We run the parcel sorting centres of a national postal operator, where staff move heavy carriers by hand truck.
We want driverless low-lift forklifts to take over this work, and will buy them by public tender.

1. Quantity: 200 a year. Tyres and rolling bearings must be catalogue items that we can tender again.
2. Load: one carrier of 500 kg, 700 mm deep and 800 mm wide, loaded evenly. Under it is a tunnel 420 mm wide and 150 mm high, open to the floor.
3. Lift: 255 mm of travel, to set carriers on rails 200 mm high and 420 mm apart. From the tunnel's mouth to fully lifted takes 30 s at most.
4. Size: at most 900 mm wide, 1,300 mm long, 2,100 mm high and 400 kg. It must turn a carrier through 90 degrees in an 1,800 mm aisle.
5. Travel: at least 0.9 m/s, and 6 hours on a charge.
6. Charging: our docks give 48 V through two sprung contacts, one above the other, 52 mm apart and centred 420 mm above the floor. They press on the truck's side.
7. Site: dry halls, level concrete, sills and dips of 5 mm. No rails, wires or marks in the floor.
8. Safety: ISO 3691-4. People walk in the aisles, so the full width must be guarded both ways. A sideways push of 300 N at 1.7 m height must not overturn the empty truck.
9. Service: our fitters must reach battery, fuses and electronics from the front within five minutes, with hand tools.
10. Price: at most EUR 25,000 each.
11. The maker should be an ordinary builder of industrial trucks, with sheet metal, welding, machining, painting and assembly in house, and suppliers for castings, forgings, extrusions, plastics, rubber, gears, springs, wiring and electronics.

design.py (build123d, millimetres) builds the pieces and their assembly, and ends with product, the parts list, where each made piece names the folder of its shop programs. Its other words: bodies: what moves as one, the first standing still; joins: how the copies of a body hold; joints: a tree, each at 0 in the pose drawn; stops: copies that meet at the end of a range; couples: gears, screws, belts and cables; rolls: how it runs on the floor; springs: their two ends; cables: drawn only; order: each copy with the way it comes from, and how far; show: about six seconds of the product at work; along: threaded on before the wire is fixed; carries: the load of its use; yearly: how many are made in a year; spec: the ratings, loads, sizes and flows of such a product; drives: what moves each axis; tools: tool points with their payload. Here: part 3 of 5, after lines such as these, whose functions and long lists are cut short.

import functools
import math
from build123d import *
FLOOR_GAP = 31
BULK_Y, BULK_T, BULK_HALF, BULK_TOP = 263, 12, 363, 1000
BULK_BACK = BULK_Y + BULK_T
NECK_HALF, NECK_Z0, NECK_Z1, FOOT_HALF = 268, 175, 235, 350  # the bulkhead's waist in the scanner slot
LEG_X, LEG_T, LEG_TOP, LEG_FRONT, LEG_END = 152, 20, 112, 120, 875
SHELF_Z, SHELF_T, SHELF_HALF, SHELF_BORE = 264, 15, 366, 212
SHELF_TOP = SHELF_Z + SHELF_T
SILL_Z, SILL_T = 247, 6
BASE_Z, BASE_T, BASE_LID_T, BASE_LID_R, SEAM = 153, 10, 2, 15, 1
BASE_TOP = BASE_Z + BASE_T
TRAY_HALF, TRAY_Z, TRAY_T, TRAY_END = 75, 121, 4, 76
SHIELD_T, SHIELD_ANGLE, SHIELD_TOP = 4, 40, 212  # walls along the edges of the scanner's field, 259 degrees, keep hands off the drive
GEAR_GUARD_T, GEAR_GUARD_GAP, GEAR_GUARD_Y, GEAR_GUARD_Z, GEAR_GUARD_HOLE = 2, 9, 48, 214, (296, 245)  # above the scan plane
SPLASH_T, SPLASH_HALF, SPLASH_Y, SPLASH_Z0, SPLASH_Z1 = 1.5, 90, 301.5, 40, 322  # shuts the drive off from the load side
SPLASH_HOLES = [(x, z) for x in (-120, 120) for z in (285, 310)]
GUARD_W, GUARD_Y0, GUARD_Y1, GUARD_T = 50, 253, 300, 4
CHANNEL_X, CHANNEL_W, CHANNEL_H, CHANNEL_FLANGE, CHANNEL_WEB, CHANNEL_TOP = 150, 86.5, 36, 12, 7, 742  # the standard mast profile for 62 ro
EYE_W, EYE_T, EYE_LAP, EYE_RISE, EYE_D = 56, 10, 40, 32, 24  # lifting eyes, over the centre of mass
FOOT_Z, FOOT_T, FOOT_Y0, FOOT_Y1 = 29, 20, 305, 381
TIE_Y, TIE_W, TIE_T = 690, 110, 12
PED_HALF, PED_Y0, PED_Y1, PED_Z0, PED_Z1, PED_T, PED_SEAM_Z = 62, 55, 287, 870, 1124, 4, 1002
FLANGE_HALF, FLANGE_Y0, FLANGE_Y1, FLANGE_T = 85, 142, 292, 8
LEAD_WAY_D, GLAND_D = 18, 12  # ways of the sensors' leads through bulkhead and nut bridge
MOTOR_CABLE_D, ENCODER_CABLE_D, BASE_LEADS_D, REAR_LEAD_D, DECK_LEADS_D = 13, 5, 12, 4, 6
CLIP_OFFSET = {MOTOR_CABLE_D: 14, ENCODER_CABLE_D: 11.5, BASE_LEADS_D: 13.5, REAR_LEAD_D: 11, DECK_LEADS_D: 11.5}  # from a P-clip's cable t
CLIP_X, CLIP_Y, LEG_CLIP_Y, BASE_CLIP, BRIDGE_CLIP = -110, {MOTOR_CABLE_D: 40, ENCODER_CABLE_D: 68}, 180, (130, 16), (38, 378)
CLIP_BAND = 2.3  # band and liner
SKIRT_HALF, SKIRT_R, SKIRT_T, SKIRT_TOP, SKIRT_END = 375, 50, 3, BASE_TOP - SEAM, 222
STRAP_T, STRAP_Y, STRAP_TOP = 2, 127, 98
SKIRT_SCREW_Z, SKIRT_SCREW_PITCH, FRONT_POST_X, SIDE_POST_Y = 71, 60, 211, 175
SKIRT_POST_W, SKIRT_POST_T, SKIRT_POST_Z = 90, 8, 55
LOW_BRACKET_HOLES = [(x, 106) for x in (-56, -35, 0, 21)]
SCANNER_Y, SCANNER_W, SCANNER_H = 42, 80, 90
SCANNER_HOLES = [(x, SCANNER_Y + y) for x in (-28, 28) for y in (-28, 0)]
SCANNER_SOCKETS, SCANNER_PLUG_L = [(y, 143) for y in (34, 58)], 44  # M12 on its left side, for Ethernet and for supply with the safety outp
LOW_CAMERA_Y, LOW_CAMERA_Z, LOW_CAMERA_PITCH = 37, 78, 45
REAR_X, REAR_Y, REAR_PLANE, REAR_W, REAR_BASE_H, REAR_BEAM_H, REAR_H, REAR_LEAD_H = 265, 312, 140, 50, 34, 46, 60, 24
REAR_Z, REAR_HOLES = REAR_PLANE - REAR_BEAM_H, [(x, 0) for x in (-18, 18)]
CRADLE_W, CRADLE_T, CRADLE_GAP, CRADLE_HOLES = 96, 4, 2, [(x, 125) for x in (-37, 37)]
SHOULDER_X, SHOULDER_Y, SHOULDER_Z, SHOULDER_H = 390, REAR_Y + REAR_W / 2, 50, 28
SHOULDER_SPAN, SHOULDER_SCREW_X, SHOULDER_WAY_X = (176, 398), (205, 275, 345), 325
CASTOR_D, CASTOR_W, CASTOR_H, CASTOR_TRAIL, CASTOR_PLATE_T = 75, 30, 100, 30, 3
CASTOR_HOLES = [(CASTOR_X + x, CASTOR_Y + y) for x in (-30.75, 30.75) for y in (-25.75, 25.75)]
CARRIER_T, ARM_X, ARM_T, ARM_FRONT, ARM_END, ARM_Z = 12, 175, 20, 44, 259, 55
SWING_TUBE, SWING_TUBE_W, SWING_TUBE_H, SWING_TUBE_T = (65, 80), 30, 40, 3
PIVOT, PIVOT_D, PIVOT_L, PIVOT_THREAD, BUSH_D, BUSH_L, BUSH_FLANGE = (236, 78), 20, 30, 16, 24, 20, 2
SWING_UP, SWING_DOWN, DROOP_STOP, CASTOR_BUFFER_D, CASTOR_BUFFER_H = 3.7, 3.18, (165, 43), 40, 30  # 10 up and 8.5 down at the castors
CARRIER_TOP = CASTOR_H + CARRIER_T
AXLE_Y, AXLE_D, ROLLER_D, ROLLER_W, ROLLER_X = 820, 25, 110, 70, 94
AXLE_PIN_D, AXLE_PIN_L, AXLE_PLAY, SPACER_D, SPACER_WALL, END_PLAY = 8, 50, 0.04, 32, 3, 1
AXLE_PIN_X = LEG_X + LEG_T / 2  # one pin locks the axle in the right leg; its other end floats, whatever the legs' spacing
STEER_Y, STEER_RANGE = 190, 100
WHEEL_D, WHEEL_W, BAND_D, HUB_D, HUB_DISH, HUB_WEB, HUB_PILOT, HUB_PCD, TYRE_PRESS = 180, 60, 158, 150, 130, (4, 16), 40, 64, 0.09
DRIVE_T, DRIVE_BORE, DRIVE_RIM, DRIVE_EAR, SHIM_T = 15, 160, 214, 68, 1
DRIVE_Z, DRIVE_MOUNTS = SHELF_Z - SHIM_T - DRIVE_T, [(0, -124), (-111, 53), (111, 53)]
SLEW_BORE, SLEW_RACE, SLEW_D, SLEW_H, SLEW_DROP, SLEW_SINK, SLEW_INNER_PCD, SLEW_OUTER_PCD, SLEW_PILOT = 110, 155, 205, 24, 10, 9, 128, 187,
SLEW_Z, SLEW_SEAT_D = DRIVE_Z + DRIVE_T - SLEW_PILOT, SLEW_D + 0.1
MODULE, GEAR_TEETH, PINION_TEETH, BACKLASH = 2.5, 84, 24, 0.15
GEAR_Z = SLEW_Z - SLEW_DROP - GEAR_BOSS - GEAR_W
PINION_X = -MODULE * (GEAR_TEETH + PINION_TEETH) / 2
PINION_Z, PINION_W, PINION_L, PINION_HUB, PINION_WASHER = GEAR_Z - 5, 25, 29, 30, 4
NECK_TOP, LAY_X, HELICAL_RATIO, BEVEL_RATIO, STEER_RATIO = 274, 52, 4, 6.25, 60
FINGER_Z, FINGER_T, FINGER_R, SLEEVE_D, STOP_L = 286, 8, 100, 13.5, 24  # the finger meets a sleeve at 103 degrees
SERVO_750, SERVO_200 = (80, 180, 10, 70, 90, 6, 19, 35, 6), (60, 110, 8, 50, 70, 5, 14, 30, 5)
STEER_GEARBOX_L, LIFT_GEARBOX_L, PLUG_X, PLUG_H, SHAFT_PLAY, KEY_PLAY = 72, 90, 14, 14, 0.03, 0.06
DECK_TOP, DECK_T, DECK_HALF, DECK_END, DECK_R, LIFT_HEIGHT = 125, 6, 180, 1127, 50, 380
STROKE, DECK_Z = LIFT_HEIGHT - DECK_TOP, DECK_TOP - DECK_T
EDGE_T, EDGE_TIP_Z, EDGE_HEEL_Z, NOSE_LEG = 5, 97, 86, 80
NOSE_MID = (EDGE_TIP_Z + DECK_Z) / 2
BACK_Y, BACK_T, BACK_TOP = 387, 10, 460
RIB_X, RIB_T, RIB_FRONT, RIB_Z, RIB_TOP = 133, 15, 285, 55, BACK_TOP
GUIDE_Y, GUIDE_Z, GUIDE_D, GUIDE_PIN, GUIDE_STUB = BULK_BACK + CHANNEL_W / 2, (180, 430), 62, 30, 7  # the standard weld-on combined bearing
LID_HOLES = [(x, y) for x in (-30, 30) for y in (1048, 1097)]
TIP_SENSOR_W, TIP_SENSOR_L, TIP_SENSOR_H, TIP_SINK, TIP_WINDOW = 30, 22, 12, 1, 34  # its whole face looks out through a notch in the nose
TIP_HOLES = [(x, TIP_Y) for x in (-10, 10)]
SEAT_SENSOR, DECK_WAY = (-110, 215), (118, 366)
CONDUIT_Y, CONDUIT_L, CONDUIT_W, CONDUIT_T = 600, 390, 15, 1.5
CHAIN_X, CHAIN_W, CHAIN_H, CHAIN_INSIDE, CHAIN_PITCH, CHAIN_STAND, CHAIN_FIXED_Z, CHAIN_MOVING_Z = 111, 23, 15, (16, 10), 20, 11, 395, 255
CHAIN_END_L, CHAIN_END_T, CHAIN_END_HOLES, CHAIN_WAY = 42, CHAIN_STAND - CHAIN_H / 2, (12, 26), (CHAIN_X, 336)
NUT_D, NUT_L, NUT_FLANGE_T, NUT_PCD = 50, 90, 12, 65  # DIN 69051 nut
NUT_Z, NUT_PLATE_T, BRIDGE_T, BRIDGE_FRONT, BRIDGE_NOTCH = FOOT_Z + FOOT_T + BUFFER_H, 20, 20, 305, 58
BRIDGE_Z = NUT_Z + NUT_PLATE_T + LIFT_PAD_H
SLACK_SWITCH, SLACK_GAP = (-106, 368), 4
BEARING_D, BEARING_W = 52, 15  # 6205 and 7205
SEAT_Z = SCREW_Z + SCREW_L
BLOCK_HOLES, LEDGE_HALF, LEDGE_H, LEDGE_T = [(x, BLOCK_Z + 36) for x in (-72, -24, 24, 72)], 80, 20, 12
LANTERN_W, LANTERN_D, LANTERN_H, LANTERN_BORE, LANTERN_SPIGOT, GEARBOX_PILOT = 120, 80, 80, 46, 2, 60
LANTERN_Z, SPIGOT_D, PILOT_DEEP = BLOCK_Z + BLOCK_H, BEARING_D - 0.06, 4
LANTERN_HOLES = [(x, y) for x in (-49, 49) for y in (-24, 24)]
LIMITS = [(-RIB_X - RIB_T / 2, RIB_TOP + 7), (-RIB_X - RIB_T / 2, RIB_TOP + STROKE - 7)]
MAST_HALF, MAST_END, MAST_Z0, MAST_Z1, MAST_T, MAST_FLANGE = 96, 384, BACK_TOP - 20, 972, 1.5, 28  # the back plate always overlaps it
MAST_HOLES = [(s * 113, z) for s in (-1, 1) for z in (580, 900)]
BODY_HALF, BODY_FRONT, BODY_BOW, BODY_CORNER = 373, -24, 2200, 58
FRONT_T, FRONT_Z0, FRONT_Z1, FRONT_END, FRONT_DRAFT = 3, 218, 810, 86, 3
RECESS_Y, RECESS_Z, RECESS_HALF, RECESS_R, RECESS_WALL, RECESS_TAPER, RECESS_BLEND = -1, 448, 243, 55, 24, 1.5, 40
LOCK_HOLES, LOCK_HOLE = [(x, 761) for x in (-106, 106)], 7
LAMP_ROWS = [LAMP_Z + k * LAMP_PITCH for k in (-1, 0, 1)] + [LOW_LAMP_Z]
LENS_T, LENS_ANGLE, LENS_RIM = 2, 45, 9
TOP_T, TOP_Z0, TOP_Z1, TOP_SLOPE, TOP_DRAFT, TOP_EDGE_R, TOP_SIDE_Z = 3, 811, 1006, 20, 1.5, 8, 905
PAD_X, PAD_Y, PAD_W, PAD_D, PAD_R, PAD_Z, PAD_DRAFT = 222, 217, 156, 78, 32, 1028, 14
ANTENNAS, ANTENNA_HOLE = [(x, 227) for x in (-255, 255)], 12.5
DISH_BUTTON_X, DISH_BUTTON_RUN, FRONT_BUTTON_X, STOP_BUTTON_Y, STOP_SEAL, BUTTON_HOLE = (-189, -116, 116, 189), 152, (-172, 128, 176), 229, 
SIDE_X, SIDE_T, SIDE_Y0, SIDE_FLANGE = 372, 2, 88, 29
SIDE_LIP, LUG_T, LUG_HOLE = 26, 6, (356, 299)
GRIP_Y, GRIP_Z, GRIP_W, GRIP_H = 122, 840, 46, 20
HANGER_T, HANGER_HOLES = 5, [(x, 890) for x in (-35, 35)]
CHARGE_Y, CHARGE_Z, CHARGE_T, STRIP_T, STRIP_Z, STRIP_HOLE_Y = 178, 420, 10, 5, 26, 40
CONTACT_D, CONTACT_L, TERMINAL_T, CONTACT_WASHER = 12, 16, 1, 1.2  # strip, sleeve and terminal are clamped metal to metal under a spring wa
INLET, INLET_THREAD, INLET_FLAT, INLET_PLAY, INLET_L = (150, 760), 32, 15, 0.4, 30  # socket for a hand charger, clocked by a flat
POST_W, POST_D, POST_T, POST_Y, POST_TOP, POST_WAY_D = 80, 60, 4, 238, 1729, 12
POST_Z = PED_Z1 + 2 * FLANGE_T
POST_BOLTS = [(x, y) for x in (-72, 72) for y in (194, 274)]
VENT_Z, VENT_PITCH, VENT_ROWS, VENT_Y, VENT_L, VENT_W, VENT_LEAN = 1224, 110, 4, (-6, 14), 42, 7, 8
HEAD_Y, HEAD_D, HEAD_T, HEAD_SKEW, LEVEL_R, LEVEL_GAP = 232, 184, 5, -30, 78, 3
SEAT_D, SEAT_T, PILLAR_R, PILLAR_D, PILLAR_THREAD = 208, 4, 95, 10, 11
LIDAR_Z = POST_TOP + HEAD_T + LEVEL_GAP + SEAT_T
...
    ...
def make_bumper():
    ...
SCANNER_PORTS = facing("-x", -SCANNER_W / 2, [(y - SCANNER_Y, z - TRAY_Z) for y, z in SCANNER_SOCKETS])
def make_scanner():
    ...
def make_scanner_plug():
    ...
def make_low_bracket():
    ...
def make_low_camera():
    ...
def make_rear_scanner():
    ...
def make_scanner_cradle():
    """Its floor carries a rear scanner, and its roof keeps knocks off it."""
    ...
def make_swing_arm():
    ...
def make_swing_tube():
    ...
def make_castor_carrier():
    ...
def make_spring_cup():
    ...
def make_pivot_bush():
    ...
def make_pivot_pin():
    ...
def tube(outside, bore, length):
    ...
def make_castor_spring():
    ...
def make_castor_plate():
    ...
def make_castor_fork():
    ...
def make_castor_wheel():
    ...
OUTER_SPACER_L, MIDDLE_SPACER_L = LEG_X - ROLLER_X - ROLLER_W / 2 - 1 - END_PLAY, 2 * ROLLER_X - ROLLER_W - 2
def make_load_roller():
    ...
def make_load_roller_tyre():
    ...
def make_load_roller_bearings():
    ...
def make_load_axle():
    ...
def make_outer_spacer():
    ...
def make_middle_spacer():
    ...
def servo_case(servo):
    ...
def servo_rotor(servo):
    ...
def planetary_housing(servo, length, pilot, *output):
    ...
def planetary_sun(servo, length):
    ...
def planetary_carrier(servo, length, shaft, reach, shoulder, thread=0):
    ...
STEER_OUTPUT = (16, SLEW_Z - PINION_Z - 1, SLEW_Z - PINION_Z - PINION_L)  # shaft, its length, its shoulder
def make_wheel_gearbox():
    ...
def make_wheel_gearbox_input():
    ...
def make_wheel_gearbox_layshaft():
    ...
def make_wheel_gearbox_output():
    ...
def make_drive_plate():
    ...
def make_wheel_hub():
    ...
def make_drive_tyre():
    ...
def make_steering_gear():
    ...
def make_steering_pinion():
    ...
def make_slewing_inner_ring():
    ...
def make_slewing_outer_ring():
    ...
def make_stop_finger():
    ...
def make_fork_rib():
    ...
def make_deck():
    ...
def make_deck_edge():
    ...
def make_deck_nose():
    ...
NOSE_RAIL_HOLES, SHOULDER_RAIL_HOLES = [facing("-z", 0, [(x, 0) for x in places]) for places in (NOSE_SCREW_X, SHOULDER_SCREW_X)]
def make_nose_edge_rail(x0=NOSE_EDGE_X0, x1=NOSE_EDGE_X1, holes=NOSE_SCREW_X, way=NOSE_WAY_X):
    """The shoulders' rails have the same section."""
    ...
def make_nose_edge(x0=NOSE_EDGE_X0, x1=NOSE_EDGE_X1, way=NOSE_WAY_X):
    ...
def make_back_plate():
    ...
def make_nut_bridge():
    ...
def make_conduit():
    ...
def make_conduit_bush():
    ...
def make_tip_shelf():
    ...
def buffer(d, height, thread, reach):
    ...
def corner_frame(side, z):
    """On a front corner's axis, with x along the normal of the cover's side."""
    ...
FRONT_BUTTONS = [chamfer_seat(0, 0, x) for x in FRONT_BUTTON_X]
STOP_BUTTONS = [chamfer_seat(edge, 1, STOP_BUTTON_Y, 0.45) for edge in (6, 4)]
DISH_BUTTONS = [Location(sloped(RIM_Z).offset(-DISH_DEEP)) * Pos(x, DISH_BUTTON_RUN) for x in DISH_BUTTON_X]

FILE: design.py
def make_cover_hanger():
    t, (x, z), step = HANGER_T, LOCK_HOLES[1], PED_Z0 - 20
    with BuildPart() as hanger:
        face = folded(t, t, (HANGER_Y + t, z - 16), (HANGER_Y + t, step - t), (PED_Y0, step - t), (PED_Y0, HANGER_HOLES[0][1] + 14))
        extrude(Plane.YZ * face, x + 16, both=True)
        extrude(across(PED_Y0 + 1) * outline(*mirrored((x + 16, z - 16, 10), (x + 16, z + 16, 10), (50, step - 25), (50, PED_Z0 + 60))), PED_Y0 + 10, mode=Mode.INTERSECT)
        drill(facing("-y", PED_Y0 - t, HANGER_HOLES), CLEAR[4], t)
        drill(facing("-y", HANGER_Y, LOCK_HOLES), 5, t)
    return hanger.part


def side_section():
    return Pos(0, 0, SHELF_TOP + 1) * folded(SIDE_T, SIDE_T, (SIDE_X - SIDE_LIP, SIDE_Y0), (SIDE_X, SIDE_Y0), (SIDE_X, BULK_Y), (SIDE_X - SIDE_FLANGE, BULK_Y))


def make_left_panel():
    with BuildPart() as panel:
        extrude(side_section(), TOP_SIDE_Z - SHELF_TOP - 2)
        drill(facing("+y", BULK_Y, SIDE_HOLES[3:]), 6.4, SIDE_T)
        drill(facing("-y", SIDE_Y0, [LUG_HOLE]), CLEAR[5], SIDE_T)
        with BuildSketch(Plane.YZ.offset(SIDE_X)):
            with Locations((GRIP_Y, GRIP_Z)):
                SlotOverall(GRIP_W, GRIP_H)
        extrude(amount=-SIDE_T, mode=Mode.SUBTRACT)
        mirror(about=Plane.YZ, mode=Mode.REPLACE)
    return panel.part


def inlet_section(grow):
    with BuildSketch() as sketch:
        Circle(INLET_THREAD / 2 + grow)
        with Locations((0, INLET_FLAT + grow)):
            Rectangle(INLET_THREAD, INLET_THREAD, align=(Align.CENTER, Align.MIN), mode=Mode.SUBTRACT)
    return sketch.sketch


def make_right_panel():
    with BuildPart() as panel:
        extrude(side_section(), TOP_SIDE_Z - SHELF_TOP - 2)
        drill(facing("+y", BULK_Y, SIDE_HOLES[3:]), 6.4, SIDE_T)
        drill(facing("-y", SIDE_Y0, [LUG_HOLE]), CLEAR[5], SIDE_T)
        drill(facing("+x", SIDE_X, CHARGE_HOLES), CLEAR[4], SIDE_T)
        drill(facing("+x", SIDE_X, STRIP_HOLES + CONTACT_HOLES), 20, SIDE_T)
        extrude(along(SIDE_X) * Pos(*INLET) * inlet_section(INLET_PLAY / 2), -SIDE_T, mode=Mode.SUBTRACT)
    return panel.part


def make_grip():
    with BuildPart() as grip:
        for grow, top, deep in ((4, 1, 1), (0, 0, SIDE_T), (1.6, -SIDE_T, 2), (-2, -SIDE_T - 2, 8), (-6, 1, 11)):
            with BuildSketch(Plane.XY.offset(top)):
                SlotOverall(GRIP_W + grow, GRIP_H + grow)
            extrude(amount=-deep, mode=Mode.SUBTRACT if grow < -2 else Mode.ADD)
    return grip.part


def make_charging_block():
    with BuildPart() as block:
        with BuildSketch():
            with Locations((CHARGE_Y, CHARGE_Z)):
                RectangleRounded(2 * STRIP_HOLE_Y + 50, 2 * STRIP_Z + 40, 8)
            pierce(CHARGE_HOLES, 4)
            pierce(STRIP_HOLES, 5)
            pierce(CONTACT_HOLES, CONTACT_D + 1)
        extrude(amount=CHARGE_T)
    return block.part


def make_charging_strip():
    holes = [(k * STRIP_HOLE_Y, 0) for k in (-1, 0, 1)]
    with BuildPart() as strip:
        with BuildSketch():
            RectangleRounded(2 * STRIP_HOLE_Y + 34, 24, 4)
            pierce(holes, CLEAR[5])
        extrude(amount=STRIP_T)
        countersink(facing("+z", STRIP_T, holes), 5)
    return strip.part


def make_contact_sleeve():
    return tube(CONTACT_D, CLEAR[5], CONTACT_L)


INLET_COLLAR, INLET_PINS = (30, 3, 12), [(0, 6), (0, -6), (6, 0)]  # plus, minus, pilot


def make_charging_socket():
    with BuildPart() as body:
        extrude(inlet_section(0), -14)
        revolve(stepped([(26, -INLET_L, -14), (40, 0, 3), INLET_COLLAR]))
        drill(facing("+z", INLET_COLLAR[2], INLET_PINS), 4, 18)
    return body.part


def make_charging_socket_cap():
    with BuildPart() as cap:
        revolve(Plane.XZ * outline((0, 3), (18, 3), (18, 15, 2), (0, 15)))
        revolve(stepped([INLET_COLLAR]), mode=Mode.SUBTRACT)  # drawn as stretched over the collar
    return cap.part


# ======== Controls
def make_stop_button():
    with BuildPart() as body:
        revolve(stepped([(22, -13, STOP_SEAL), (50, STOP_SEAL, STOP_SEAL + 1.5), (30, STOP_SEAL, 9)]))
        drill([Pos(0, 0, 9)], 18.2, 12)
    return body.part


def make_stop_button_contacts():
    with BuildPart() as contacts:
        with Locations((0, 0, -13)):
            Box(29.5, 29.5, 6, align=TOP)
            Box(20, 38, 34, align=TOP)
    return contacts.part


def make_stop_button_head():
    with BuildPart() as head:
        revolve(Plane.XZ * outline((0, 3), (9, 3), (9, 15), (20, 15, 1.5), (20, 30, 7), (0, 30)))
    return head.part


def make_front_button():
    with BuildPart() as button:
        revolve(Plane.XZ * outline((0, -30), (9, -30), (9, -18), (11, -18), (11, 0), (15, 0), (13.5, 2.5), (8, 2.5), (8, -4), (0, -4)))
    return button.part


def make_dish_button():
    with BuildPart() as button:
        revolve(Plane.XZ * outline((0, -36), (9, -36), (9, -14), (11, -14), (11, 0), (14.5, 0), (14.5, 12, 1), (12, 12), (12, 4), (0, 4)))
    return button.part


def button_cap(d, z0, z1):
    with BuildPart() as cap:
        revolve(Plane.XZ * outline((0, z0), (d / 2, z0), (d / 2, z1, 1.5), (0, z1)))
    return cap.part


def panel_nut(thread, across_flats):
    with BuildPart() as nut:
        with BuildSketch():
            RegularPolygon(across_flats / 2, 6, major_radius=False)
            pierce([(0, 0)], thread)
        extrude(amount=-4)
    return nut.part


def make_antenna():
    with BuildPart() as antenna:
        revolve(Plane.XZ * outline((0, -14), (6, -14), (6, 0), (24.5, 0), (23, 36, 21), (0, 36)))
    return antenna.part


# ======== Post and head
def make_post():
    with BuildPart() as post:
        with BuildSketch():
            RectangleRounded(POST_W, POST_D, 2 * POST_T)
            RectangleRounded(POST_W - 2 * POST_T, POST_D - 2 * POST_T, POST_T, mode=Mode.SUBTRACT)
        extrude(amount=POST_TOP - POST_Z)
        with BuildSketch(Plane.YZ):
            with Locations(*[(y - POST_Y, z - POST_Z) for y, z in VENTS]):
                SlotOverall(VENT_L, VENT_W, rotation=90 + VENT_LEAN)
        extrude(amount=POST_W, both=True, mode=Mode.SUBTRACT)
        drill(outward(POST_W / 2, [(y - POST_Y, z - POST_Z) for y, z in HOOD_HOLES]), 4, POST_T)
        drill(facing("-y", -POST_D / 2, [(x, z - POST_Z) for x, z in WEDGE_HOLES]), 3, POST_T)
        drill(facing("-y", -POST_D / 2, [(0, z - POST_Z) for z in (CAMERA_WAY_Z, WEDGE_HOLES[0][1])]), POST_WAY_D, POST_T)  # cable ways
    return post.part


def make_post_foot():
    with BuildPart() as plate:
        with BuildSketch():
            add(outline(*mirrored((FLANGE_HALF, POST_BOLTS[0][1] - 16, 8), (FLANGE_HALF, FLANGE_Y1, 8))))
            with Locations((0, POST_Y)):
                RectangleRounded(POST_W - 20, POST_D - 20, 10, mode=Mode.SUBTRACT)
            pierce(POST_BOLTS, CLEAR[8])
        extrude(amount=FLANGE_T)
    return plate.part


def make_post_head():
    with BuildPart() as plate:
        with BuildSketch():
            Circle(HEAD_D / 2)
            pierce([(0, 0)], 24)
            pierce(LEVEL_HOLES, 5)
        extrude(amount=HEAD_T)
    return plate.part


def make_lidar_seat():
    with BuildPart() as plate:
        with BuildSketch():
            Circle(SEAT_D / 2)
            pierce([(0, 0)], 24)
            pierce(LEVEL_HOLES + LIDAR_HOLES + PILLARS, CLEAR[5])
        extrude(amount=SEAT_T)
        countersink(facing("-z", 0, LIDAR_HOLES + PILLARS), 5)
    return plate.part


def make_pillar():
    with BuildPart() as pillar:
        Cylinder(PILLAR_D / 2, PILLAR_L, align=BOTTOM)
        tap(facing("-z", 0, [(0, 0)]) + facing("+z", PILLAR_L, [(0, 0)]), 5, PILLAR_THREAD)
    return pillar.part


def make_roof_carrier():
    x, y = ROOF_HOLES[-1]
    with BuildPart() as plate:
        with BuildSketch():
            RectangleRounded(2 * x + 24, 2 * y + 24, 12)
            SlotCenterToCenter(2 * PILLAR_R, 22, rotation=HEAD_SKEW)
            pierce(ROOF_HOLES, 5)
            pierce(PILLARS, CLEAR[5])
        extrude(amount=ROOF_CARRIER_T)
        countersink(facing("+z", ROOF_CARRIER_T, PILLARS), 5)
    return plate.part


def make_roof():
    with BuildPart() as plate:
        with BuildSketch():
            RectangleRounded(ROOF_W, ROOF_D, 20)
            pierce(ROOF_HOLES, CLEAR[5])
        extrude(amount=ROOF_T)
    return plate.part


def make_lidar():
    with BuildPart() as lidar:
        with BuildSketch():
            RectangleRounded(90, 94, 9)
        extrude(amount=50)
        extrude(Plane.YZ * outline((-50, 32), (-20, 32), (30, 50), (30, 60), (-50, 60)), 50, both=True, mode=Mode.SUBTRACT)
        with BuildSketch():
            RectangleRounded(82, 84, 10)
        extrude(amount=55)
        fillet(lidar.edges().group_by(Axis.Z)[-1], 3)
        with Locations((-30, 47, 20)):  # service plug
            Box(14, 26, 12, align=(Align.CENTER, Align.MIN, Align.CENTER))
        with Locations((-30, 72, 0.5)):
            Cylinder(3.5, 20, align=BOTTOM)
        drill(facing("-z", 0, LIDAR_HOLES), 5, 10)
    return lidar.part


def make_lidar_window():
    with BuildPart() as window:
        revolve(Plane.XZ * outline((0, 55), (33.5, 55), (29.5, 102), (0, 102)))
    return window.part


def make_lidar_cap():
    with BuildPart() as cap:
        revolve(Plane.XZ * outline((0, 102), (40, 102), (40, 107, 2), (24, 112, 20), (0, 112)))
    return cap.part


def make_camera_cheek():
    rear, shoulder = POST_Y + POST_D / 2 + 2, HOOD_TOP - 9
    pivot, lock = map(Vector, CAMERA_HOLES)
    with BuildPart() as plate:
        with BuildSketch():
            add(outline((rear, HOOD_Z0, 4), (rear, shoulder, 4), (POST_FRONT - 3, shoulder, 2), (POST_FRONT - 3, HOOD_TOP, 2), (HOOD_FRONT, HOOD_TOP, 2), (HOOD_FRONT, shoulder - 4), (60, 1648, 6),
                        (42, 1638, 3), (72, 1610, 6), (66, 1591, 3), (130, 1594), (POST_FRONT - 10, 1591, 6), (POST_FRONT, HOOD_Z0, 4)))
            add(outline(*[(*corner, 5) for corner in HOOD_WINDOW]), mode=Mode.SUBTRACT)  # the camera's plug is reached here
            with Locations(HOOD_SLOT):
                SlotOverall(HOOD_SLOT_L, VENT_W, mode=Mode.SUBTRACT)
            pierce(HOOD_HOLES, CLEAR[4])
            pierce(CAMERA_HOLES[:1], CLEAR[5])
            SlotArc(Edge.make_three_point_arc(*[pivot + (lock - pivot).rotate(Axis.Z, a) for a in (-8, 0, 8)]), CLEAR[5], mode=Mode.SUBTRACT)  # the camera's tilt is set here
        extrude(amount=HOOD_T)
    return plate.part


def make_visor_bar():
    with BuildPart() as plate:
        with BuildSketch():
            with Locations((0, VISOR_HOLES[0][1])):
                Rectangle(POST_W, VISOR_BAR_W)
            pierce(VISOR_HOLES, 4)
        extrude(amount=VISOR_BAR_T)
    return plate.part


def make_camera_visor():
    half = (POST_W - SEAM) / 2
    with BuildPart() as plate:
        with BuildSketch():
            add(outline(*mirrored((half, HOOD_FRONT + 2, 2), (half, POST_FRONT - 5, 2))))
            pierce(VISOR_HOLES, CLEAR[4])
        extrude(amount=HOOD_T)
    return plate.part


def make_depth_camera():
    with BuildPart() as camera:
        extrude(Plane.YZ * outline((0, 0), (72, 0, 4), (72, 34, 4), (0, 34, 4)), POST_W / 2, both=True)
        with BuildSketch(Plane.YZ):
            with Locations((-2, 16)):
                RectangleRounded(30, 36, 11)
        extrude(amount=73, both=True)
        drill(facing("-z", -2, [(x, -2) for x in (-52, 0, 52)]), 7, 1)  # lenses
        drill(outward(POST_W / 2, [CAMERA_PIVOT, CAMERA_LOCK]), 5, 10)
    return camera.part


def make_recorder_housing():
    eye, flare = WEDGE_HOLES[0][1] - WEDGE_Z, (WEDGE_FOOT_W - WEDGE_W) / 2
    with BuildPart() as housing:
        extrude(Plane.YZ * outline((0, 0), (0, WEDGE_H), (-7, WEDGE_H, 2), (-WEDGE_D, 5, 3), (5 - WEDGE_D, 0)), WEDGE_FOOT_W / 2, both=True)
        for s in SIDES:  # its cheeks splay toward the post and the foot
            split(bisect_by=Plane((s * WEDGE_FOOT_W / 2, 0, 0), z_dir=(s, -flare / WEDGE_D, flare / WEDGE_H)), keep=Keep.BOTTOM)
        with Locations((0, 0, eye)):
            Box(RECORDER_W + 0.4, 2 * RECORDER_D, RECORDER_W + 0.4, mode=Mode.SUBTRACT)
        drill(facing("+y", 0, [(0, eye)]), 9, WEDGE_D)
        drill(facing("+y", 0, [(x, eye) for x, _ in WEDGE_HOLES]), CLEAR[3], WEDGE_D)
        drill(facing("-y", -WEDGE_D, [(x, eye) for x, _ in WEDGE_HOLES]), 6.5, WEDGE_D - 8)
    return housing.part


def make_recorder():
    with BuildPart() as camera:
        Box(RECORDER_W, RECORDER_W, RECORDER_D, align=BOTTOM)
        Cylinder(4, RECORDER_D + 7, align=BOTTOM)
    return camera.part


def make_screen():
    with BuildPart() as screen:
        with BuildSketch():
            with Locations((0, SCREEN_H / 2)):
                RectangleRounded(SCREEN_W, SCREEN_H, 4)
        extrude(amount=-SCREEN_BEZEL)
        with BuildSketch():
            with Locations((0, SCREEN_H / 2)):
                RectangleRounded(SCREEN_W - 50, SCREEN_H - 30, 8)
        extrude(amount=-SCREEN_D)
        drill(facing("-z", -SCREEN_D, VESA_HOLES), 4, 8)
    return screen.part

def make_screen_bracket():
    t, half, low = SCREEN_BRACKET_T, SCREEN_BRACKET_HALF, SCREEN_FIXINGS[0][1] - 11
    with BuildPart() as bracket:
        extrude(across(VESA_HOLES[1][1] + 12) * folded(t, t, (half, low), (half, -SCREEN_D), (-half, -SCREEN_D), (-half, low)), VESA_HOLES[1][1] - 8)
        with Locations((0, SCREEN_FIXINGS[1][0] + 12, -SCREEN_D)):  # above the pedestal only the web goes on
            with Locations(*[(s * half, 0) for s in SIDES]):
                Box(4 * t, SCREEN_H, SCREEN_H, align=(Align.CENTER, Align.MIN, Align.CENTER), mode=Mode.SUBTRACT)
        drill(facing("+z", -SCREEN_D, VESA_HOLES), CLEAR[4], t)
        drill(facing("+z", -SCREEN_D, [(0, SCREEN_WAY)]), 26, t)
        drill(outward(half, SCREEN_FIXINGS), 4, t)
    return bracket.part


# ======== Electrics
def make_electrical_plate():
    with BuildPart() as plate:
        with BuildSketch():
            add(outline((-345, 310, 8), (-175, 310, 8), (-175, 615, 10), (340, 615, 8), (340, 865, 8), (-345, 865, 8)))
            pierce(PANEL_HOLES, CLEAR[6])
            pierce(UNIT_HOLES, 4)
            pierce(STANDOFFS, 4.2)
            pierce(LIMITS[1:], 26)
        extrude(amount=PANEL_T)
    return plate.part


def make_io_board():
    with BuildPart() as board:
        with BuildSketch():
            RectangleRounded(BOARD_W, BOARD_H, BOARD_R)
            pierce(BOARD_HOLES, 3.2)
        extrude(amount=BOARD_T)
    return board.part


@functools.cache
def unit(name):
    """A cased unit with two fixing tabs, cooling ribs on its sides and keyed plugs on its front."""
    w, h, d, plugs, _ = UNITS[name]
    with BuildPart() as case:
        with BuildSketch():
            RectangleRounded(min(w, 60), h + 2 * UNIT_TAB, 4)
            pierce([(0, s * (h + UNIT_TAB) / 2) for s in SIDES], CLEAR[4])
        extrude(amount=3)
        with BuildSketch():
            RectangleRounded(w, h, 3)
        extrude(amount=d)
        with Locations(*[(s * w / 2, 0, z) for s in SIDES for z in range(12, d - 8, 12)]):
            Box(4, h - 12, 5, mode=Mode.SUBTRACT)
        with Locations(*[(x, y, d) for x, y in plugs]):
            Box(20, 16, UNIT_PLUG, align=BOTTOM)
    return case.part


def make_battery():
    with BuildPart() as battery:
        extrude(outline(*mirrored((BATTERY_W / 2, -BATTERY_D, 8), (BATTERY_W / 2, 0))), BATTERY_H)
        extrude(outline(*mirrored((BATTERY_HOLE_X + 20, -BATTERY_D - BATTERY_TAB, 6), (BATTERY_HOLE_X + 20, 0))), 4)
        extrude(Plane.XZ * outline(*mirrored((BATTERY_HOLE_X + 20, 0), (BATTERY_HOLE_X + 20, BATTERY_H + BATTERY_TAB, 6))), 4)
        drill(facing("+z", 4, [(x - BATTERY_X, y - BULK_Y) for x, y in BATTERY_FEET]) + facing("-y", -4, [(x - BATTERY_X, z - SHELF_TOP) for x, z in BATTERY_EARS]), CLEAR[8], 4)
        with Locations(*[(x, y, BATTERY_H) for x, y in BATTERY_POLES]):  # shrouded sockets: minus, plus, two for charging, CAN with the wake input
            Cylinder(11, UNIT_PLUG, align=BOTTOM)
    return battery.part


def make_fan():
    with BuildPart() as fan:
        with BuildSketch():
            RectangleRounded(FAN_W, FAN_W, 5)
            pierce([(0, 0)], FAN_W - 4)
            Circle(17)
            with PolarLocations(27, 7):
                Rectangle(24, 9, rotation=15)
            pierce(ring(FAN_PITCH * math.sqrt(2), 4, 45), CLEAR[4])
        extrude(amount=FAN_T)
    return fan.part


def make_sounder():
    with BuildPart() as sounder:
        with BuildSketch():
            SlotOverall(SOUNDER_D + 28, 20)
            pierce(ring(SOUNDER_D + 14, 2), CLEAR[4])
        extrude(amount=3)
        Cylinder(SOUNDER_D / 2, 28, align=BOTTOM)
    return sounder.part


def make_isolator():
    with BuildPart() as isolator:
        with BuildSketch():
            SlotOverall(ISOLATOR_W + 30, 20)
            pierce(ring(ISOLATOR_W + 16, 2), CLEAR[4])
        extrude(amount=3)
        Box(ISOLATOR_W, ISOLATOR_W, 55, align=BOTTOM)
        Cylinder(16, BULK_T + 2, align=TOP)
        Box(8, 30, BULK_T + 16, align=TOP)  # the knob, reached from the rear
    return isolator.part


def make_pendant_socket():
    with BuildPart() as body:
        revolve(stepped([(PENDANT_THREAD, -15, 0), (20, 0, 4)]))
        revolve(stepped([(12, -5, 4)]), mode=Mode.SUBTRACT)
        revolve(stepped([(8.4, -5, 3)]))
    return body.part


# ======== Standard parts
@functools.cache
def screw(norm, d, length):
    key = {3: 2.5, 4: 3, 5: 4, 6: 5, 8: 6, 10: 8, 12: 10}.get(d, 3)
    if norm == "ISO4762":
        head, high = {3: 5.5, 4: 7, 5: 8.5, 6: 10, 8: 13, 10: 16, 12: 18}[d], d
        top = [(d / 2, 0), (head / 2, 0), (head / 2, 0.9 * high), (0.45 * head, high)]
    elif norm == "ISO10642":
        high, key = 0, 0.6 * d
        top = [(d / 2, -0.62 * d), (1.12 * d, 0)]
    elif norm == "TAPPING":
        head, high = 1.9 * d, 0.83 * d
        top = [(d / 2, 0), (head / 2, 0), (head / 2, 0.58 * high), (head / 3, high)]
    else:
        head, high, key = {3: 5.7, 4: 7.6, 5: 9.5, 6: 10.5, 8: 14}[d], 0.55 * d, 0.6 * d
        top = [(d / 2, 0), (head / 2, 0), (head / 2, 0.15 * high), (0.4 * head, 0.65 * high), (0.22 * head, high)]
    with BuildPart() as part:
        revolve(Plane.XZ * outline((0, -length), (0.4 * d, -length), (d / 2, 0.1 * d - length), *top, (0, high)))
        with BuildSketch(Plane.XY.offset(high)):
            RegularPolygon(key / 2, 6, major_radius=False)
        extrude(amount=-0.35 * d, mode=Mode.SUBTRACT)
    return part.part


@functools.cache
def dowel(d, length):
    with BuildPart() as pin:
        Cylinder(d / 2, length, align=BOTTOM)
        chamfer(pin.edges().filter_by(GeomType.CIRCLE), 0.1 * d)
    return pin.part


def grommet(hole, bore, panel):
    with BuildPart() as ring:
        revolve(stepped([(hole + 4, 0, 2), (hole, -panel, 0), (hole + 1.6, -panel - 2, -panel)]))
        Hole(bore / 2)
    return ring.part


def make_gland():
    with BuildPart() as gland:
        with BuildSketch():
            RegularPolygon(7.5, 6, major_radius=False)
        extrude(amount=3.5)
        revolve(stepped([(GLAND_D, -8, 5.5), (16.7, 5.5, 17), (13, 17, 22)]))
        Hole(3.25)
    return gland.part


def p_clip(d):
    """The cable runs along y above the origin, and the screw stands on +x."""
    outer, offset = d / 2 + CLIP_BAND, CLIP_OFFSET[d]  # band and liner are drawn as one
    with BuildPart() as clip:
        with BuildSketch(Plane.XZ):
            Rectangle(offset + 6, 1.6, align=Align.MIN)
            with Locations((0, outer)):
                Circle(outer)
            pierce([(0, outer)], d + 0.2)
        extrude(amount=6, both=True)
        drill([Pos(offset, 0, 1.6)], 5.3, 1.6)
    return clip.part


def make_ring_terminal():
    with BuildPart() as terminal:
        with BuildSketch():
            with Locations((3, 0)):
                SlotCenterToCenter(6, 9.5)
            pierce([(0, 0)], 5.3)
        extrude(amount=TERMINAL_T)
        with Locations(Location((9, 0, 3.25), (0, 90, 0))):
            Cylinder(3.25, 13, align=BOTTOM)
    return terminal.part


def make_clinch_nut():
    with BuildPart() as nut:
        revolve(stepped([(6.4, -0.9, 0), (8.7, 0, 2)]))
        Hole(2.5)
    return nut.part


def make_terminal_nut():
    with BuildPart() as nut:
        with BuildSketch():
            RegularPolygon(4, 6, major_radius=False)
            pierce([(0, 0)], 5)
        extrude(amount=4.7)
    return nut.part


# ======== Places of the copies
PAIR = lambda inner, t: [along(-inner - t), along(inner)]
TURNED_OVER = lambda z, t: [Location((0, 0, z + t), (0, 180, 0)), Pos(0, 0, z)]
SKIRT_POSTS = [across(SKIRT_T + SKIRT_POST_T) * Pos(s * FRONT_POST_X, 0) for s in SIDES] + [at * Pos(SIDE_POST_Y, 0) for at in PAIR(SKIRT_HALF - SKIRT_T - SKIRT_POST_T, SKIRT_POST_T)]
SHIELDS = [line * across(y) for line, y in zip(SHIELD_LINES, (0, SHIELD_T))]
CHANNELS = [Location((s * (CHANNEL_X + CHANNEL_H), GUIDE_Y, LEG_TOP), (0, 0, s * 90)) for s in SIDES]
PIVOT_PINS, PIVOT_BUSHES = outward(LEG_X + LEG_T, [PIVOT]), facing("+x", -ARM_X, [PIVOT]) + facing("-x", ARM_X, [PIVOT])
SCANNER_PLUGS = [Pos(0, SCANNER_Y, TRAY_Z) * port for port in SCANNER_PORTS]
LEG_CLIP = Location(Plane((-LEG_X - LEG_T, LEG_CLIP_Y, SCANNER_SOCKETS[0][1]), (0, 0, -1), (-1, 0, 0)))
REAR_CLIPS = [Location(Plane((LEG_X + LEG_T, LEG_CLIP_Y, LEG_CLIP_HOLE[1] + CLIP_OFFSET[REAR_LEAD_D]), (0, 0, -1), (1, 0, 0))),
              *[Location(Plane((s * BASE_CLIP[0], BASE_CLIP[1], BASE_Z), (0, 1, 0), (0, 0, -1))) for s in SIDES]]
BRIDGE_CLIPS = [Location((s * BRIDGE_CLIP[0], BRIDGE_CLIP[1], BRIDGE_Z + BRIDGE_T), (0, 0, -90)) for s in SIDES]
REAR_SCANNERS = [Pos(s * REAR_X, REAR_Y, REAR_Z) for s in SIDES]
NOSE_EDGES = [Location(Plane((0, DECK_END, NOSE_MID), (s, 0, 0), (0, 1, 0))) for s in SIDES]
SHOULDER_EDGES = [Location(Plane((0, SHOULDER_Y, SHOULDER_Z), (s, 0, 0), (0, 1, 0))) for s in SIDES]
SHOULDER_WAYS = [(s * SHOULDER_WAY_X, SHOULDER_Z) for s in SIDES]
CHAIN_ENDS = [Location(Plane((CHAIN_X, BULK_BACK, CHAIN_FIXED_Z), (-1, 0, 0), (0, 1, 0))), across(BACK_Y) * Pos(CHAIN_X, CHAIN_MOVING_Z)]
INLET_SEAT = along(SIDE_X) * Pos(*INLET)
AXLE = Location((0, AXLE_Y, ROLLER_D / 2), (0, 90, 0))
BUFFERS = facing("+z", FOOT_Z + FOOT_T, BUFFER_HOLES, LIFT) + facing("+z", BRIDGE_Z + BRIDGE_T, BUFFER_HOLES, LIFT)
THRUST_BEARINGS = [LIFT * Pos(0, 0, SEAT_Z + k * BEARING_W) for k in range(2)]
IN_MESH = Rot(0, 0, 180 / PINION_TEETH)
PINION = Location((PINION_X, STEER_Y, PINION_Z), (0, 0, 180)) * IN_MESH
TRACTION_MOTOR, STEER_MOTOR, LIFT_MOTOR = STEER * Pos(0, 0, NECK_TOP), STEER_UNIT * Pos(0, 0, STEER_GEARBOX_L), LIFT_UNIT * Pos(0, 0, LIFT_GEARBOX_L)
SWITCHES, PHOTOCELL = facing("+y", RIB_FRONT - 2, LIMITS), facing("+y", BACK_Y + BACK_T - 0.5, [SEAT_SENSOR])[0]
SLACK_SEAT = facing("-z", NUT_Z + NUT_PLATE_T + SLACK_GAP, [SLACK_SWITCH])[0]
THIN_NUTS = facing("+z", PAD_Z - TOP_T, ANTENNAS) + facing("+y", BULK_Y, LIMITS) + facing("+y", BACK_Y, [SEAT_SENSOR]) + facing("+z", BRIDGE_Z, [SLACK_SWITCH])
LAMPS = [corner_frame(s, z) * Location((BODY_CORNER - FRONT_T - 0.05 - LENS_T, 13, 0), (0, -90, 0)) for s in SIDES for z in LAMP_ROWS]
BUTTON_NUTS = [seat * Pos(0, 0, -TOP_T - bowed) for seats, bowed in ((STOP_BUTTONS, 0), (FRONT_BUTTONS, 0.1), (DISH_BUTTONS, 0)) for seat in seats]  # the front's wall is bowed
MAGNETS = facing("+z", SHELF_TOP, COVER_FEET) + facing("-y", HANGER_Y, LOCK_HOLES)
CONDUIT_ENDS = [*facing("-y", CONDUIT_Y, [(0, DECK_Z - CONDUIT_W / 2)]), *facing("+y", CONDUIT_Y + CONDUIT_L, [(0, DECK_Z - CONDUIT_W / 2)])]
CONTACTS = facing("-x", SIDE_X + CHARGE_T, CONTACT_HOLES)
TERMINALS = [at * Location((0, 0, CONTACT_L), (0, 0, turn)) for at, turn in zip(CONTACTS, (90, 0))]  # minus below, plus above
UNIT_PLACES = {name: [across(PANEL_Y) * Pos(x, z) for x, z in sizes[4]] for name, sizes in UNITS.items()}
SINK = SLEW_Z + SLEW_H - SLEW_SINK

# Screws: standard, thread, length, places. Those that go into steel or aluminium take medium threadlocker, which no join names
SCREWS = {
    "Castor screw": ("ISO7380", 8, 12, facing("-z", CASTOR_H - CASTOR_PLATE_T, [(s * x, y) for s in SIDES for x, y in CASTOR_HOLES])),
    "Spring screw": ("ISO4762", 10, 10, SPRING_SEATS),  # their heads centre the springs
    "Droop screw": ("ISO4762", 10, 16, outward(LEG_X + LEG_T, [DROOP_STOP])),  # their heads stop the swing arms
    "Drive plate screw": ("ISO4762", 10, 30, facing("+z", SHELF_TOP, DRIVE_MOUNTS, STEER)),
    "Outer ring screw": ("ISO4762", 8, 25, facing("+z", SINK, [hole for hole in SLEW_OUTER if hole not in STOPS], STEER)),
    "Stop screw": ("ISO4762", 8, 50, facing("+z", SINK + STOP_L, STOPS, STEER)),
    "Inner ring screw": ("ISO4762", 8, 60, facing("+z", SINK, SLEW_INNER[2:], STEER)),
    "Finger screw": ("ISO4762", 8, 80, facing("+z", FINGER_Z + FINGER_T, SLEW_INNER[:2], STEER)),
    "Wheel screw": ("ISO4762", 8, 25, facing("-z", HUB_WEB[0], ring(HUB_PCD, 6), WHEEL)),
    "Traction motor screw": ("ISO4762", 6, 20, facing("+z", SERVO_750[2], servo_holes(SERVO_750), TRACTION_MOTOR)),
    "Steering motor screw": ("ISO4762", 5, 90, facing("+z", SERVO_200[2], servo_holes(SERVO_200), STEER_MOTOR)),
    "Pinion screw": ("ISO4762", 5, 16, facing("-z", -PINION_WASHER, [(0, 0)], PINION)),
    "Ball nut screw": ("ISO4762", 8, 25, facing("-z", NUT_Z - NUT_FLANGE_T, NUT_HOLES, LIFT)),
    "Lid screw": ("ISO7380", 4, 10, facing("-z", DECK_Z - DECK_T, LID_HOLES)),
    "Tip sensor screw": ("ISO7380", 3, 16, facing("-z", DECK_Z - DECK_T - TIP_SENSOR_H, TIP_HOLES)),
    "Nose edge screw": ("ISO4762", 4, 10, [at * hole * Pos(0, 0, EDGE_T) for at in NOSE_EDGES for hole in NOSE_RAIL_HOLES]),
    "Shoulder edge screw": ("ISO4762", 4, 10, [at * hole * Pos(0, 0, EDGE_T) for at in SHOULDER_EDGES for hole in SHOULDER_RAIL_HOLES]),
    "Chain screw": ("ISO7380", 4, 10, [at * Pos(0, -back, CHAIN_END_T) for at in CHAIN_ENDS for back in CHAIN_END_HOLES]),
    "Block screw": ("ISO4762", 12, 30, facing("-y", BULK_Y, BLOCK_HOLES)),
    "Lantern screw": ("ISO4762", 6, 90, facing("+z", LANTERN_Z + LANTERN_H, LANTERN_HOLES, LIFT)),
    "Lift motor screw": ("ISO4762", 6, 110, facing("+z", SERVO_750[2], servo_holes(SERVO_750), LIFT_MOTOR)),
    "Mast guard screw": ("ISO7380", 5, 10, facing("+y", BULK_BACK + MAST_T, MAST_HOLES)),
    "Splash guard screw": ("ISO7380", 5, 10, facing("+y", BULK_BACK + SPLASH_T, SPLASH_HOLES)),
    "Gear guard screw": ("ISO7380", 5, 10, facing("-y", BULK_Y - GEAR_GUARD_T, GEAR_GUARD_HOLES)),
    "Plate screw": ("ISO4762", 6, 25, facing("-y", PANEL_Y, PANEL_HOLES)),
    "Unit screw": ("ISO7380", 4, 10, facing("-y", PANEL_Y - 3, UNIT_HOLES)),
    "Board screw": ("ISO7380", 3, 6, facing("+z", BOARD_T, BOARD_HOLES, BOARD)),
    "Battery foot screw": ("ISO4762", 8, 16, facing("+z", SHELF_TOP + 4, BATTERY_FEET)),
    "Battery ear screw": ("ISO4762", 8, 12, facing("-y", BULK_Y - 4, BATTERY_EARS)),
    "Fan screw": ("ISO4762", 4, 30, facing("-y", BULK_Y - FAN_T, FAN_HOLES)),
    "Fitting screw": ("ISO7380", 4, 10, facing("-y", BULK_Y - 3, SOUNDER_HOLES + ISOLATOR_HOLES)),
    "Scanner screw": ("ISO7380", 5, 12, facing("-z", TRAY_Z - TRAY_T, SCANNER_HOLES)),
    "Rear scanner screw": ("ISO7380", 4, 10, [hole for at in REAR_SCANNERS for hole in facing("-z", -CRADLE_T, REAR_HOLES, at)]),
    "Cradle screw": ("ISO7380", 5, 12, facing("+y", BULK_BACK + CRADLE_T, CRADLE_FIXINGS)),
    "Low camera screw": ("ISO7380", 3, 8, facing("+y", LOW_CAMERA_Y + SKIRT_T, LOW_CAMERA_HOLES)),
    "Low bracket screw": ("ISO7380", 3, 6, facing("-y", 0, LOW_BRACKET_HOLES)),
    "Bumper screw": ("ISO7380", 5, 10, BUMPER_PLACES),
    "Skirt screw": ("ISO7380", 6, 12, facing("-y", 0, SKIRT_FRONT_HOLES) + outward(SKIRT_HALF + STRAP_T, SKIRT_SIDE_HOLES)),
    "Side panel screw": ("ISO7380", 5, 16, facing("+y", BULK_BACK, SIDE_HOLES)),
    "Lug screw": ("ISO7380", 5, 8, facing("-y", SIDE_Y0, LUG_HOLES)),
    "Clip screw": ("ISO7380", 5, 8, facing("+z", SHELF_TOP + 1.6, CLIP_HOLES) + facing("-x", -LEG_X - LEG_T - 1.6, [LEG_CLIP_HOLE])
                   + [at * Pos(CLIP_OFFSET[d], 0, 1.6) for d, clips in ((REAR_LEAD_D, REAR_CLIPS), (DECK_LEADS_D, BRIDGE_CLIPS)) for at in clips]),
    "Charging block screw": ("ISO7380", 4, 10, facing("-x", SIDE_X - SIDE_T, CHARGE_HOLES)),
    "Charging strip screw": ("ISO10642", 5, 16, facing("+x", SIDE_X + CHARGE_T + STRIP_T, STRIP_HOLES)),
    "Contact screw": ("ISO10642", 5, 30, facing("+x", SIDE_X + CHARGE_T + STRIP_T, CONTACT_HOLES)),
    "Hanger screw": ("ISO4762", 4, 10, facing("-y", PED_Y0 - HANGER_T, HANGER_HOLES)),
    "Cover screw": ("ISO7380", 5, 16, facing("-y", RECESS_Y - 1, LOCK_HOLES)),
    "Top cover screw": ("TAPPING", 5.5, 25, facing("+y", BULK_BACK, TOP_BLOCK_HOLES)),
    "Post screw": ("ISO4762", 8, 16, facing("+z", POST_Z, POST_BOLTS)),
    "Levelling screw": ("ISO4762", 5, 12, facing("+z", LIDAR_Z, LEVEL_HOLES, HEAD)),
    "Lidar screw": ("ISO10642", 5, 12, facing("-z", LIDAR_Z - SEAT_T, LIDAR_HOLES, HEAD)),
    "Pillar foot screw": ("ISO10642", 5, 12, facing("-z", LIDAR_Z - SEAT_T, PILLARS, HEAD)),
    "Pillar top screw": ("ISO10642", 5, 12, facing("+z", ROOF_TOP - ROOF_T, PILLARS, HEAD)),
    "Roof screw": ("ISO4762", 5, 8, facing("+z", ROOF_TOP, ROOF_HOLES, HEAD)),
    "Hood screw": ("ISO4762", 4, 8, outward(POST_W / 2 + HOOD_T, HOOD_HOLES)),
    "Visor screw": ("ISO7380", 4, 8, facing("+z", HOOD_TOP, VISOR_HOLES)),
    "Camera screw": ("ISO4762", 5, 10, outward(POST_W / 2 + HOOD_T, CAMERA_HOLES)),
    "Recorder screw": ("ISO4762", 3, 12, facing("-y", POST_FRONT - 8, WEDGE_HOLES)),
    "Screen screw": ("ISO7380", 4, 10, facing("-z", -SCREEN_D - SCREEN_BRACKET_T, VESA_HOLES, SCREEN)),
    "Screen bracket screw": ("ISO4762", 4, 10, outward(PED_HALF, PED_HOLES)),
}


def placed(piece, places):
    return [at * piece for at in places]


def screws(name):
    *size, places = SCREWS[name]
    return placed(screw(*size), places)


if __name__ == "__main__":
    assembly = Compound(children=[
        across(BULK_BACK) * make_bulkhead(),  # Bulkhead-1
        *placed(make_leg(), PAIR(LEG_X, LEG_T)),  # Leg
        Pos(0, 0, SHELF_Z) * make_shelf(),  # Shelf-1
        *placed(make_sill(), PAIR(SHELF_HALF, SILL_T)),  # Sill
        *placed(make_base_deck(), TURNED_OVER(BASE_Z, BASE_T)),  # Base deck
        *placed(make_base_lid(), TURNED_OVER(BASE_TOP, BASE_LID_T)),  # Base lid
        *placed(make_drive_shield(), SHIELDS),  # Drive shield
        Location() * make_gear_guard(),  # Gear guard-1
        Location() * make_splash_guard(),  # Splash guard-1
        *placed(make_panel_lug(), [across(SIDE_Y0 + SIDE_T + LUG_T) * Pos(*hole) for hole in LUG_HOLES]),  # Panel lug
        *placed(make_skirt_post(), SKIRT_POSTS),  # Skirt post
        Location() * make_scanner_tray(),  # Scanner tray-1
        *placed(make_corner_guard(), [Pos(s * (FOOT_HALF + GUARD_W / 2), 0) for s in SIDES]),  # Corner guard
        *placed(make_shoulder_plate(), TURNED_OVER(SHOULDER_Z - SHOULDER_H / 2, SHOULDER_H)),  # Shoulder plate
        *placed(make_channel(), CHANNELS),  # Channel
        *placed(make_lifting_eye(), [at * Pos(GUIDE_Y, CHANNEL_TOP) for at in PAIR(CHANNEL_X + CHANNEL_H, EYE_T)]),  # Lifting eye
        across(BULK_BACK + LEDGE_T) * make_block_ledge(),  # Block ledge-1
        LIFT * Pos(0, 0, FOOT_Z) * make_foot_plate(),  # Foot plate-1
        Pos(0, TIE_Y, FLOOR_GAP) * make_leg_tie(),  # Leg tie-1
        *placed(make_pedestal_side(), PAIR(PED_HALF - PED_T, PED_T)),  # Pedestal side
        across(PED_Y0 + PED_T) * make_pedestal_front(),  # Pedestal front-1
        across(PED_Y0 + PED_T) * make_pedestal_brow(),  # Pedestal brow-1
        across(PED_Y1) * make_pedestal_back(),  # Pedestal back-1
        Pos(0, 0, PED_Z1) * make_pedestal_flange(),  # Pedestal flange-1
        Location() * make_skirt(),  # Skirt-1
        *placed(make_skirt_strap(), PAIR(SKIRT_HALF, STRAP_T)),  # Skirt strap
        Location() * make_bumper_rail(),  # Bumper rail-1
        Location() * make_bumper(),  # Bumper-1
        Pos(0, SCANNER_Y, TRAY_Z) * make_scanner(),  # Scanner-1
        *placed(make_scanner_plug(), SCANNER_PLUGS),  # Scanner plug
        Location() * make_low_bracket(),  # Low bracket-1

        across(LOW_CAMERA_Y) * Pos(0, LOW_CAMERA_Z) * make_low_camera(),  # Low camera-1
        *placed(make_scanner_cradle(), [Pos(s * REAR_X, 0) for s in SIDES]),  # Scanner cradle
        *placed(make_rear_scanner(), REAR_SCANNERS),  # Rear scanner
        *placed(make_nose_edge_rail(*SHOULDER_SPAN, SHOULDER_SCREW_X, SHOULDER_WAY_X), SHOULDER_EDGES),  # Shoulder edge rail
        *placed(make_nose_edge(*SHOULDER_SPAN, SHOULDER_WAY_X), SHOULDER_EDGES),  # Shoulder edge
        *placed(make_swing_arm(), PAIR(ARM_X, ARM_T)),  # Swing arm
        along(-ARM_X) * Pos(*SWING_TUBE) * make_swing_tube(),  # Swing tube-1
        *placed(make_castor_carrier(), TURNED_OVER(CASTOR_H, CARRIER_T)),  # Castor carrier
        *placed(make_spring_cup(), [Pos(0, 0, BASE_TOP - CARRIER_TOP) * seat for seat in SPRING_SEATS]),  # Spring cup
        *placed(make_pivot_bush(), PIVOT_BUSHES),  # Pivot bush
        *placed(make_pivot_pin(), PIVOT_PINS),  # Pivot pin
        *placed(make_castor_spring(), SPRING_SEATS),  # Castor spring
        *placed(buffer(CASTOR_BUFFER_D, CASTOR_BUFFER_H, 8, 10), [seat * Pos(0, 0, CARRIER_T) for seat in CASTOR_SEATS]),  # Castor buffer
        *placed(make_castor_plate(), CASTOR_SEATS),  # Castor plate
        *placed(make_castor_fork(), SWIVELS),  # Castor fork
        *placed(make_castor_wheel(), SWIVELS),  # Castor wheel
        *placed(make_load_roller(), ROLLERS),  # Load roller
        *placed(make_load_roller_tyre(), ROLLERS),  # Load roller tyre
        *placed(make_load_roller_bearings(), ROLLERS),  # Load roller bearings
        AXLE * make_load_axle(),  # Load axle-1
        *placed(make_outer_spacer(), outward(ROLLER_X + ROLLER_W / 2 + 1, [(AXLE_Y, ROLLER_D / 2)])),  # Outer spacer
        AXLE * Pos(0, 0, -MIDDLE_SPACER_L / 2) * make_middle_spacer(),  # Middle spacer-1
        Pos(AXLE_PIN_X, AXLE_Y, FLOOR_GAP + 1) * tube(AXLE_PIN_D, 5, AXLE_PIN_L),  # Axle pin-1
        STEER * Pos(0, 0, DRIVE_Z) * make_drive_plate(),  # Drive plate-1
        *placed(tube(16, 10.1, SHIM_T), facing("+z", DRIVE_Z + DRIVE_T, DRIVE_MOUNTS, STEER)),  # Drive shim
        STEER * Pos(0, 0, SLEW_Z) * make_slewing_outer_ring(),  # Slewing outer ring-1
        STEER * Pos(0, 0, SLEW_Z) * make_slewing_inner_ring(),  # Slewing inner ring-1
        STEER * Pos(0, 0, GEAR_Z) * make_steering_gear(),  # Steering gear-1
        STEER * make_wheel_gearbox(),  # Wheel gearbox-1
        STEER * make_wheel_gearbox_input(),  # Wheel gearbox input-1
        STEER * Pos(LAY_X, 0) * make_wheel_gearbox_layshaft(),  # Wheel gearbox layshaft-1
        WHEEL * make_wheel_gearbox_output(),  # Wheel gearbox output-1
        WHEEL * make_wheel_hub(),  # Wheel hub-1
        WHEEL * make_drive_tyre(),  # Drive tyre-1
        WHEEL * Pos(0, 0, -WHEEL_W / 2) * tube(BAND_D, HUB_D, WHEEL_W),  # Tyre band-1
        TRACTION_MOTOR * servo_case(SERVO_750),  # Traction motor-1
        TRACTION_MOTOR * servo_rotor(SERVO_750),  # Traction rotor-1
        *placed(tube(SLEEVE_D, 8.4, FINGER_Z - SINK), facing("+z", SINK, SLEW_INNER[:2], STEER)),  # Finger sleeve
        STEER * Pos(0, 0, FINGER_Z) * make_stop_finger(),  # Stop finger-1
        *placed(tube(SLEEVE_D, 8.4, STOP_L), facing("+z", SINK, STOPS, STEER)),  # Stop sleeve
        PINION * make_steering_pinion(),  # Steering pinion-1
        PINION * Pos(0, 0, -PINION_WASHER) * tube(22, 5.3, PINION_WASHER),  # Pinion washer-1
        STEER_UNIT * planetary_housing(SERVO_200, STEER_GEARBOX_L, SERVO_200[3], *STEER_OUTPUT),  # Steering gearbox-1
        STEER_UNIT * planetary_sun(SERVO_200, STEER_GEARBOX_L),  # Steering gearbox sun-1
        STEER_UNIT * IN_MESH * planetary_carrier(SERVO_200, STEER_GEARBOX_L, *STEER_OUTPUT, thread=5),  # Steering gearbox carrier-1
        STEER_MOTOR * servo_case(SERVO_200),  # Steering motor-1
        STEER_MOTOR * servo_rotor(SERVO_200),  # Steering rotor-1
        *placed(make_fork_rib(), PAIR(RIB_X, RIB_T)),  # Fork rib
        Pos(0, 0, DECK_Z) * make_deck(),  # Deck-1
        *placed(make_deck_edge(), PAIR(DECK_HALF - EDGE_T, EDGE_T)),  # Deck edge
        Pos(0, DECK_END, EDGE_TIP_Z) * make_deck_nose(),  # Deck nose-1
        *placed(make_nose_edge_rail(), NOSE_EDGES),  # Nose edge rail
        *placed(make_nose_edge(), NOSE_EDGES),  # Nose edge
        across(BACK_Y + BACK_T) * make_back_plate(),  # Back plate-1
        LIFT * Pos(0, 0, BRIDGE_Z) * make_nut_bridge(),  # Nut bridge-1
        Location((0, CONDUIT_Y, DECK_Z - CONDUIT_W / 2), (-90, 0, 0)) * make_conduit(),  # Conduit-1
        *placed(make_conduit_bush(), CONDUIT_ENDS),  # Conduit bush
        Pos(0, 0, DECK_Z - DECK_T) * make_tip_shelf(),  # Tip shelf-1
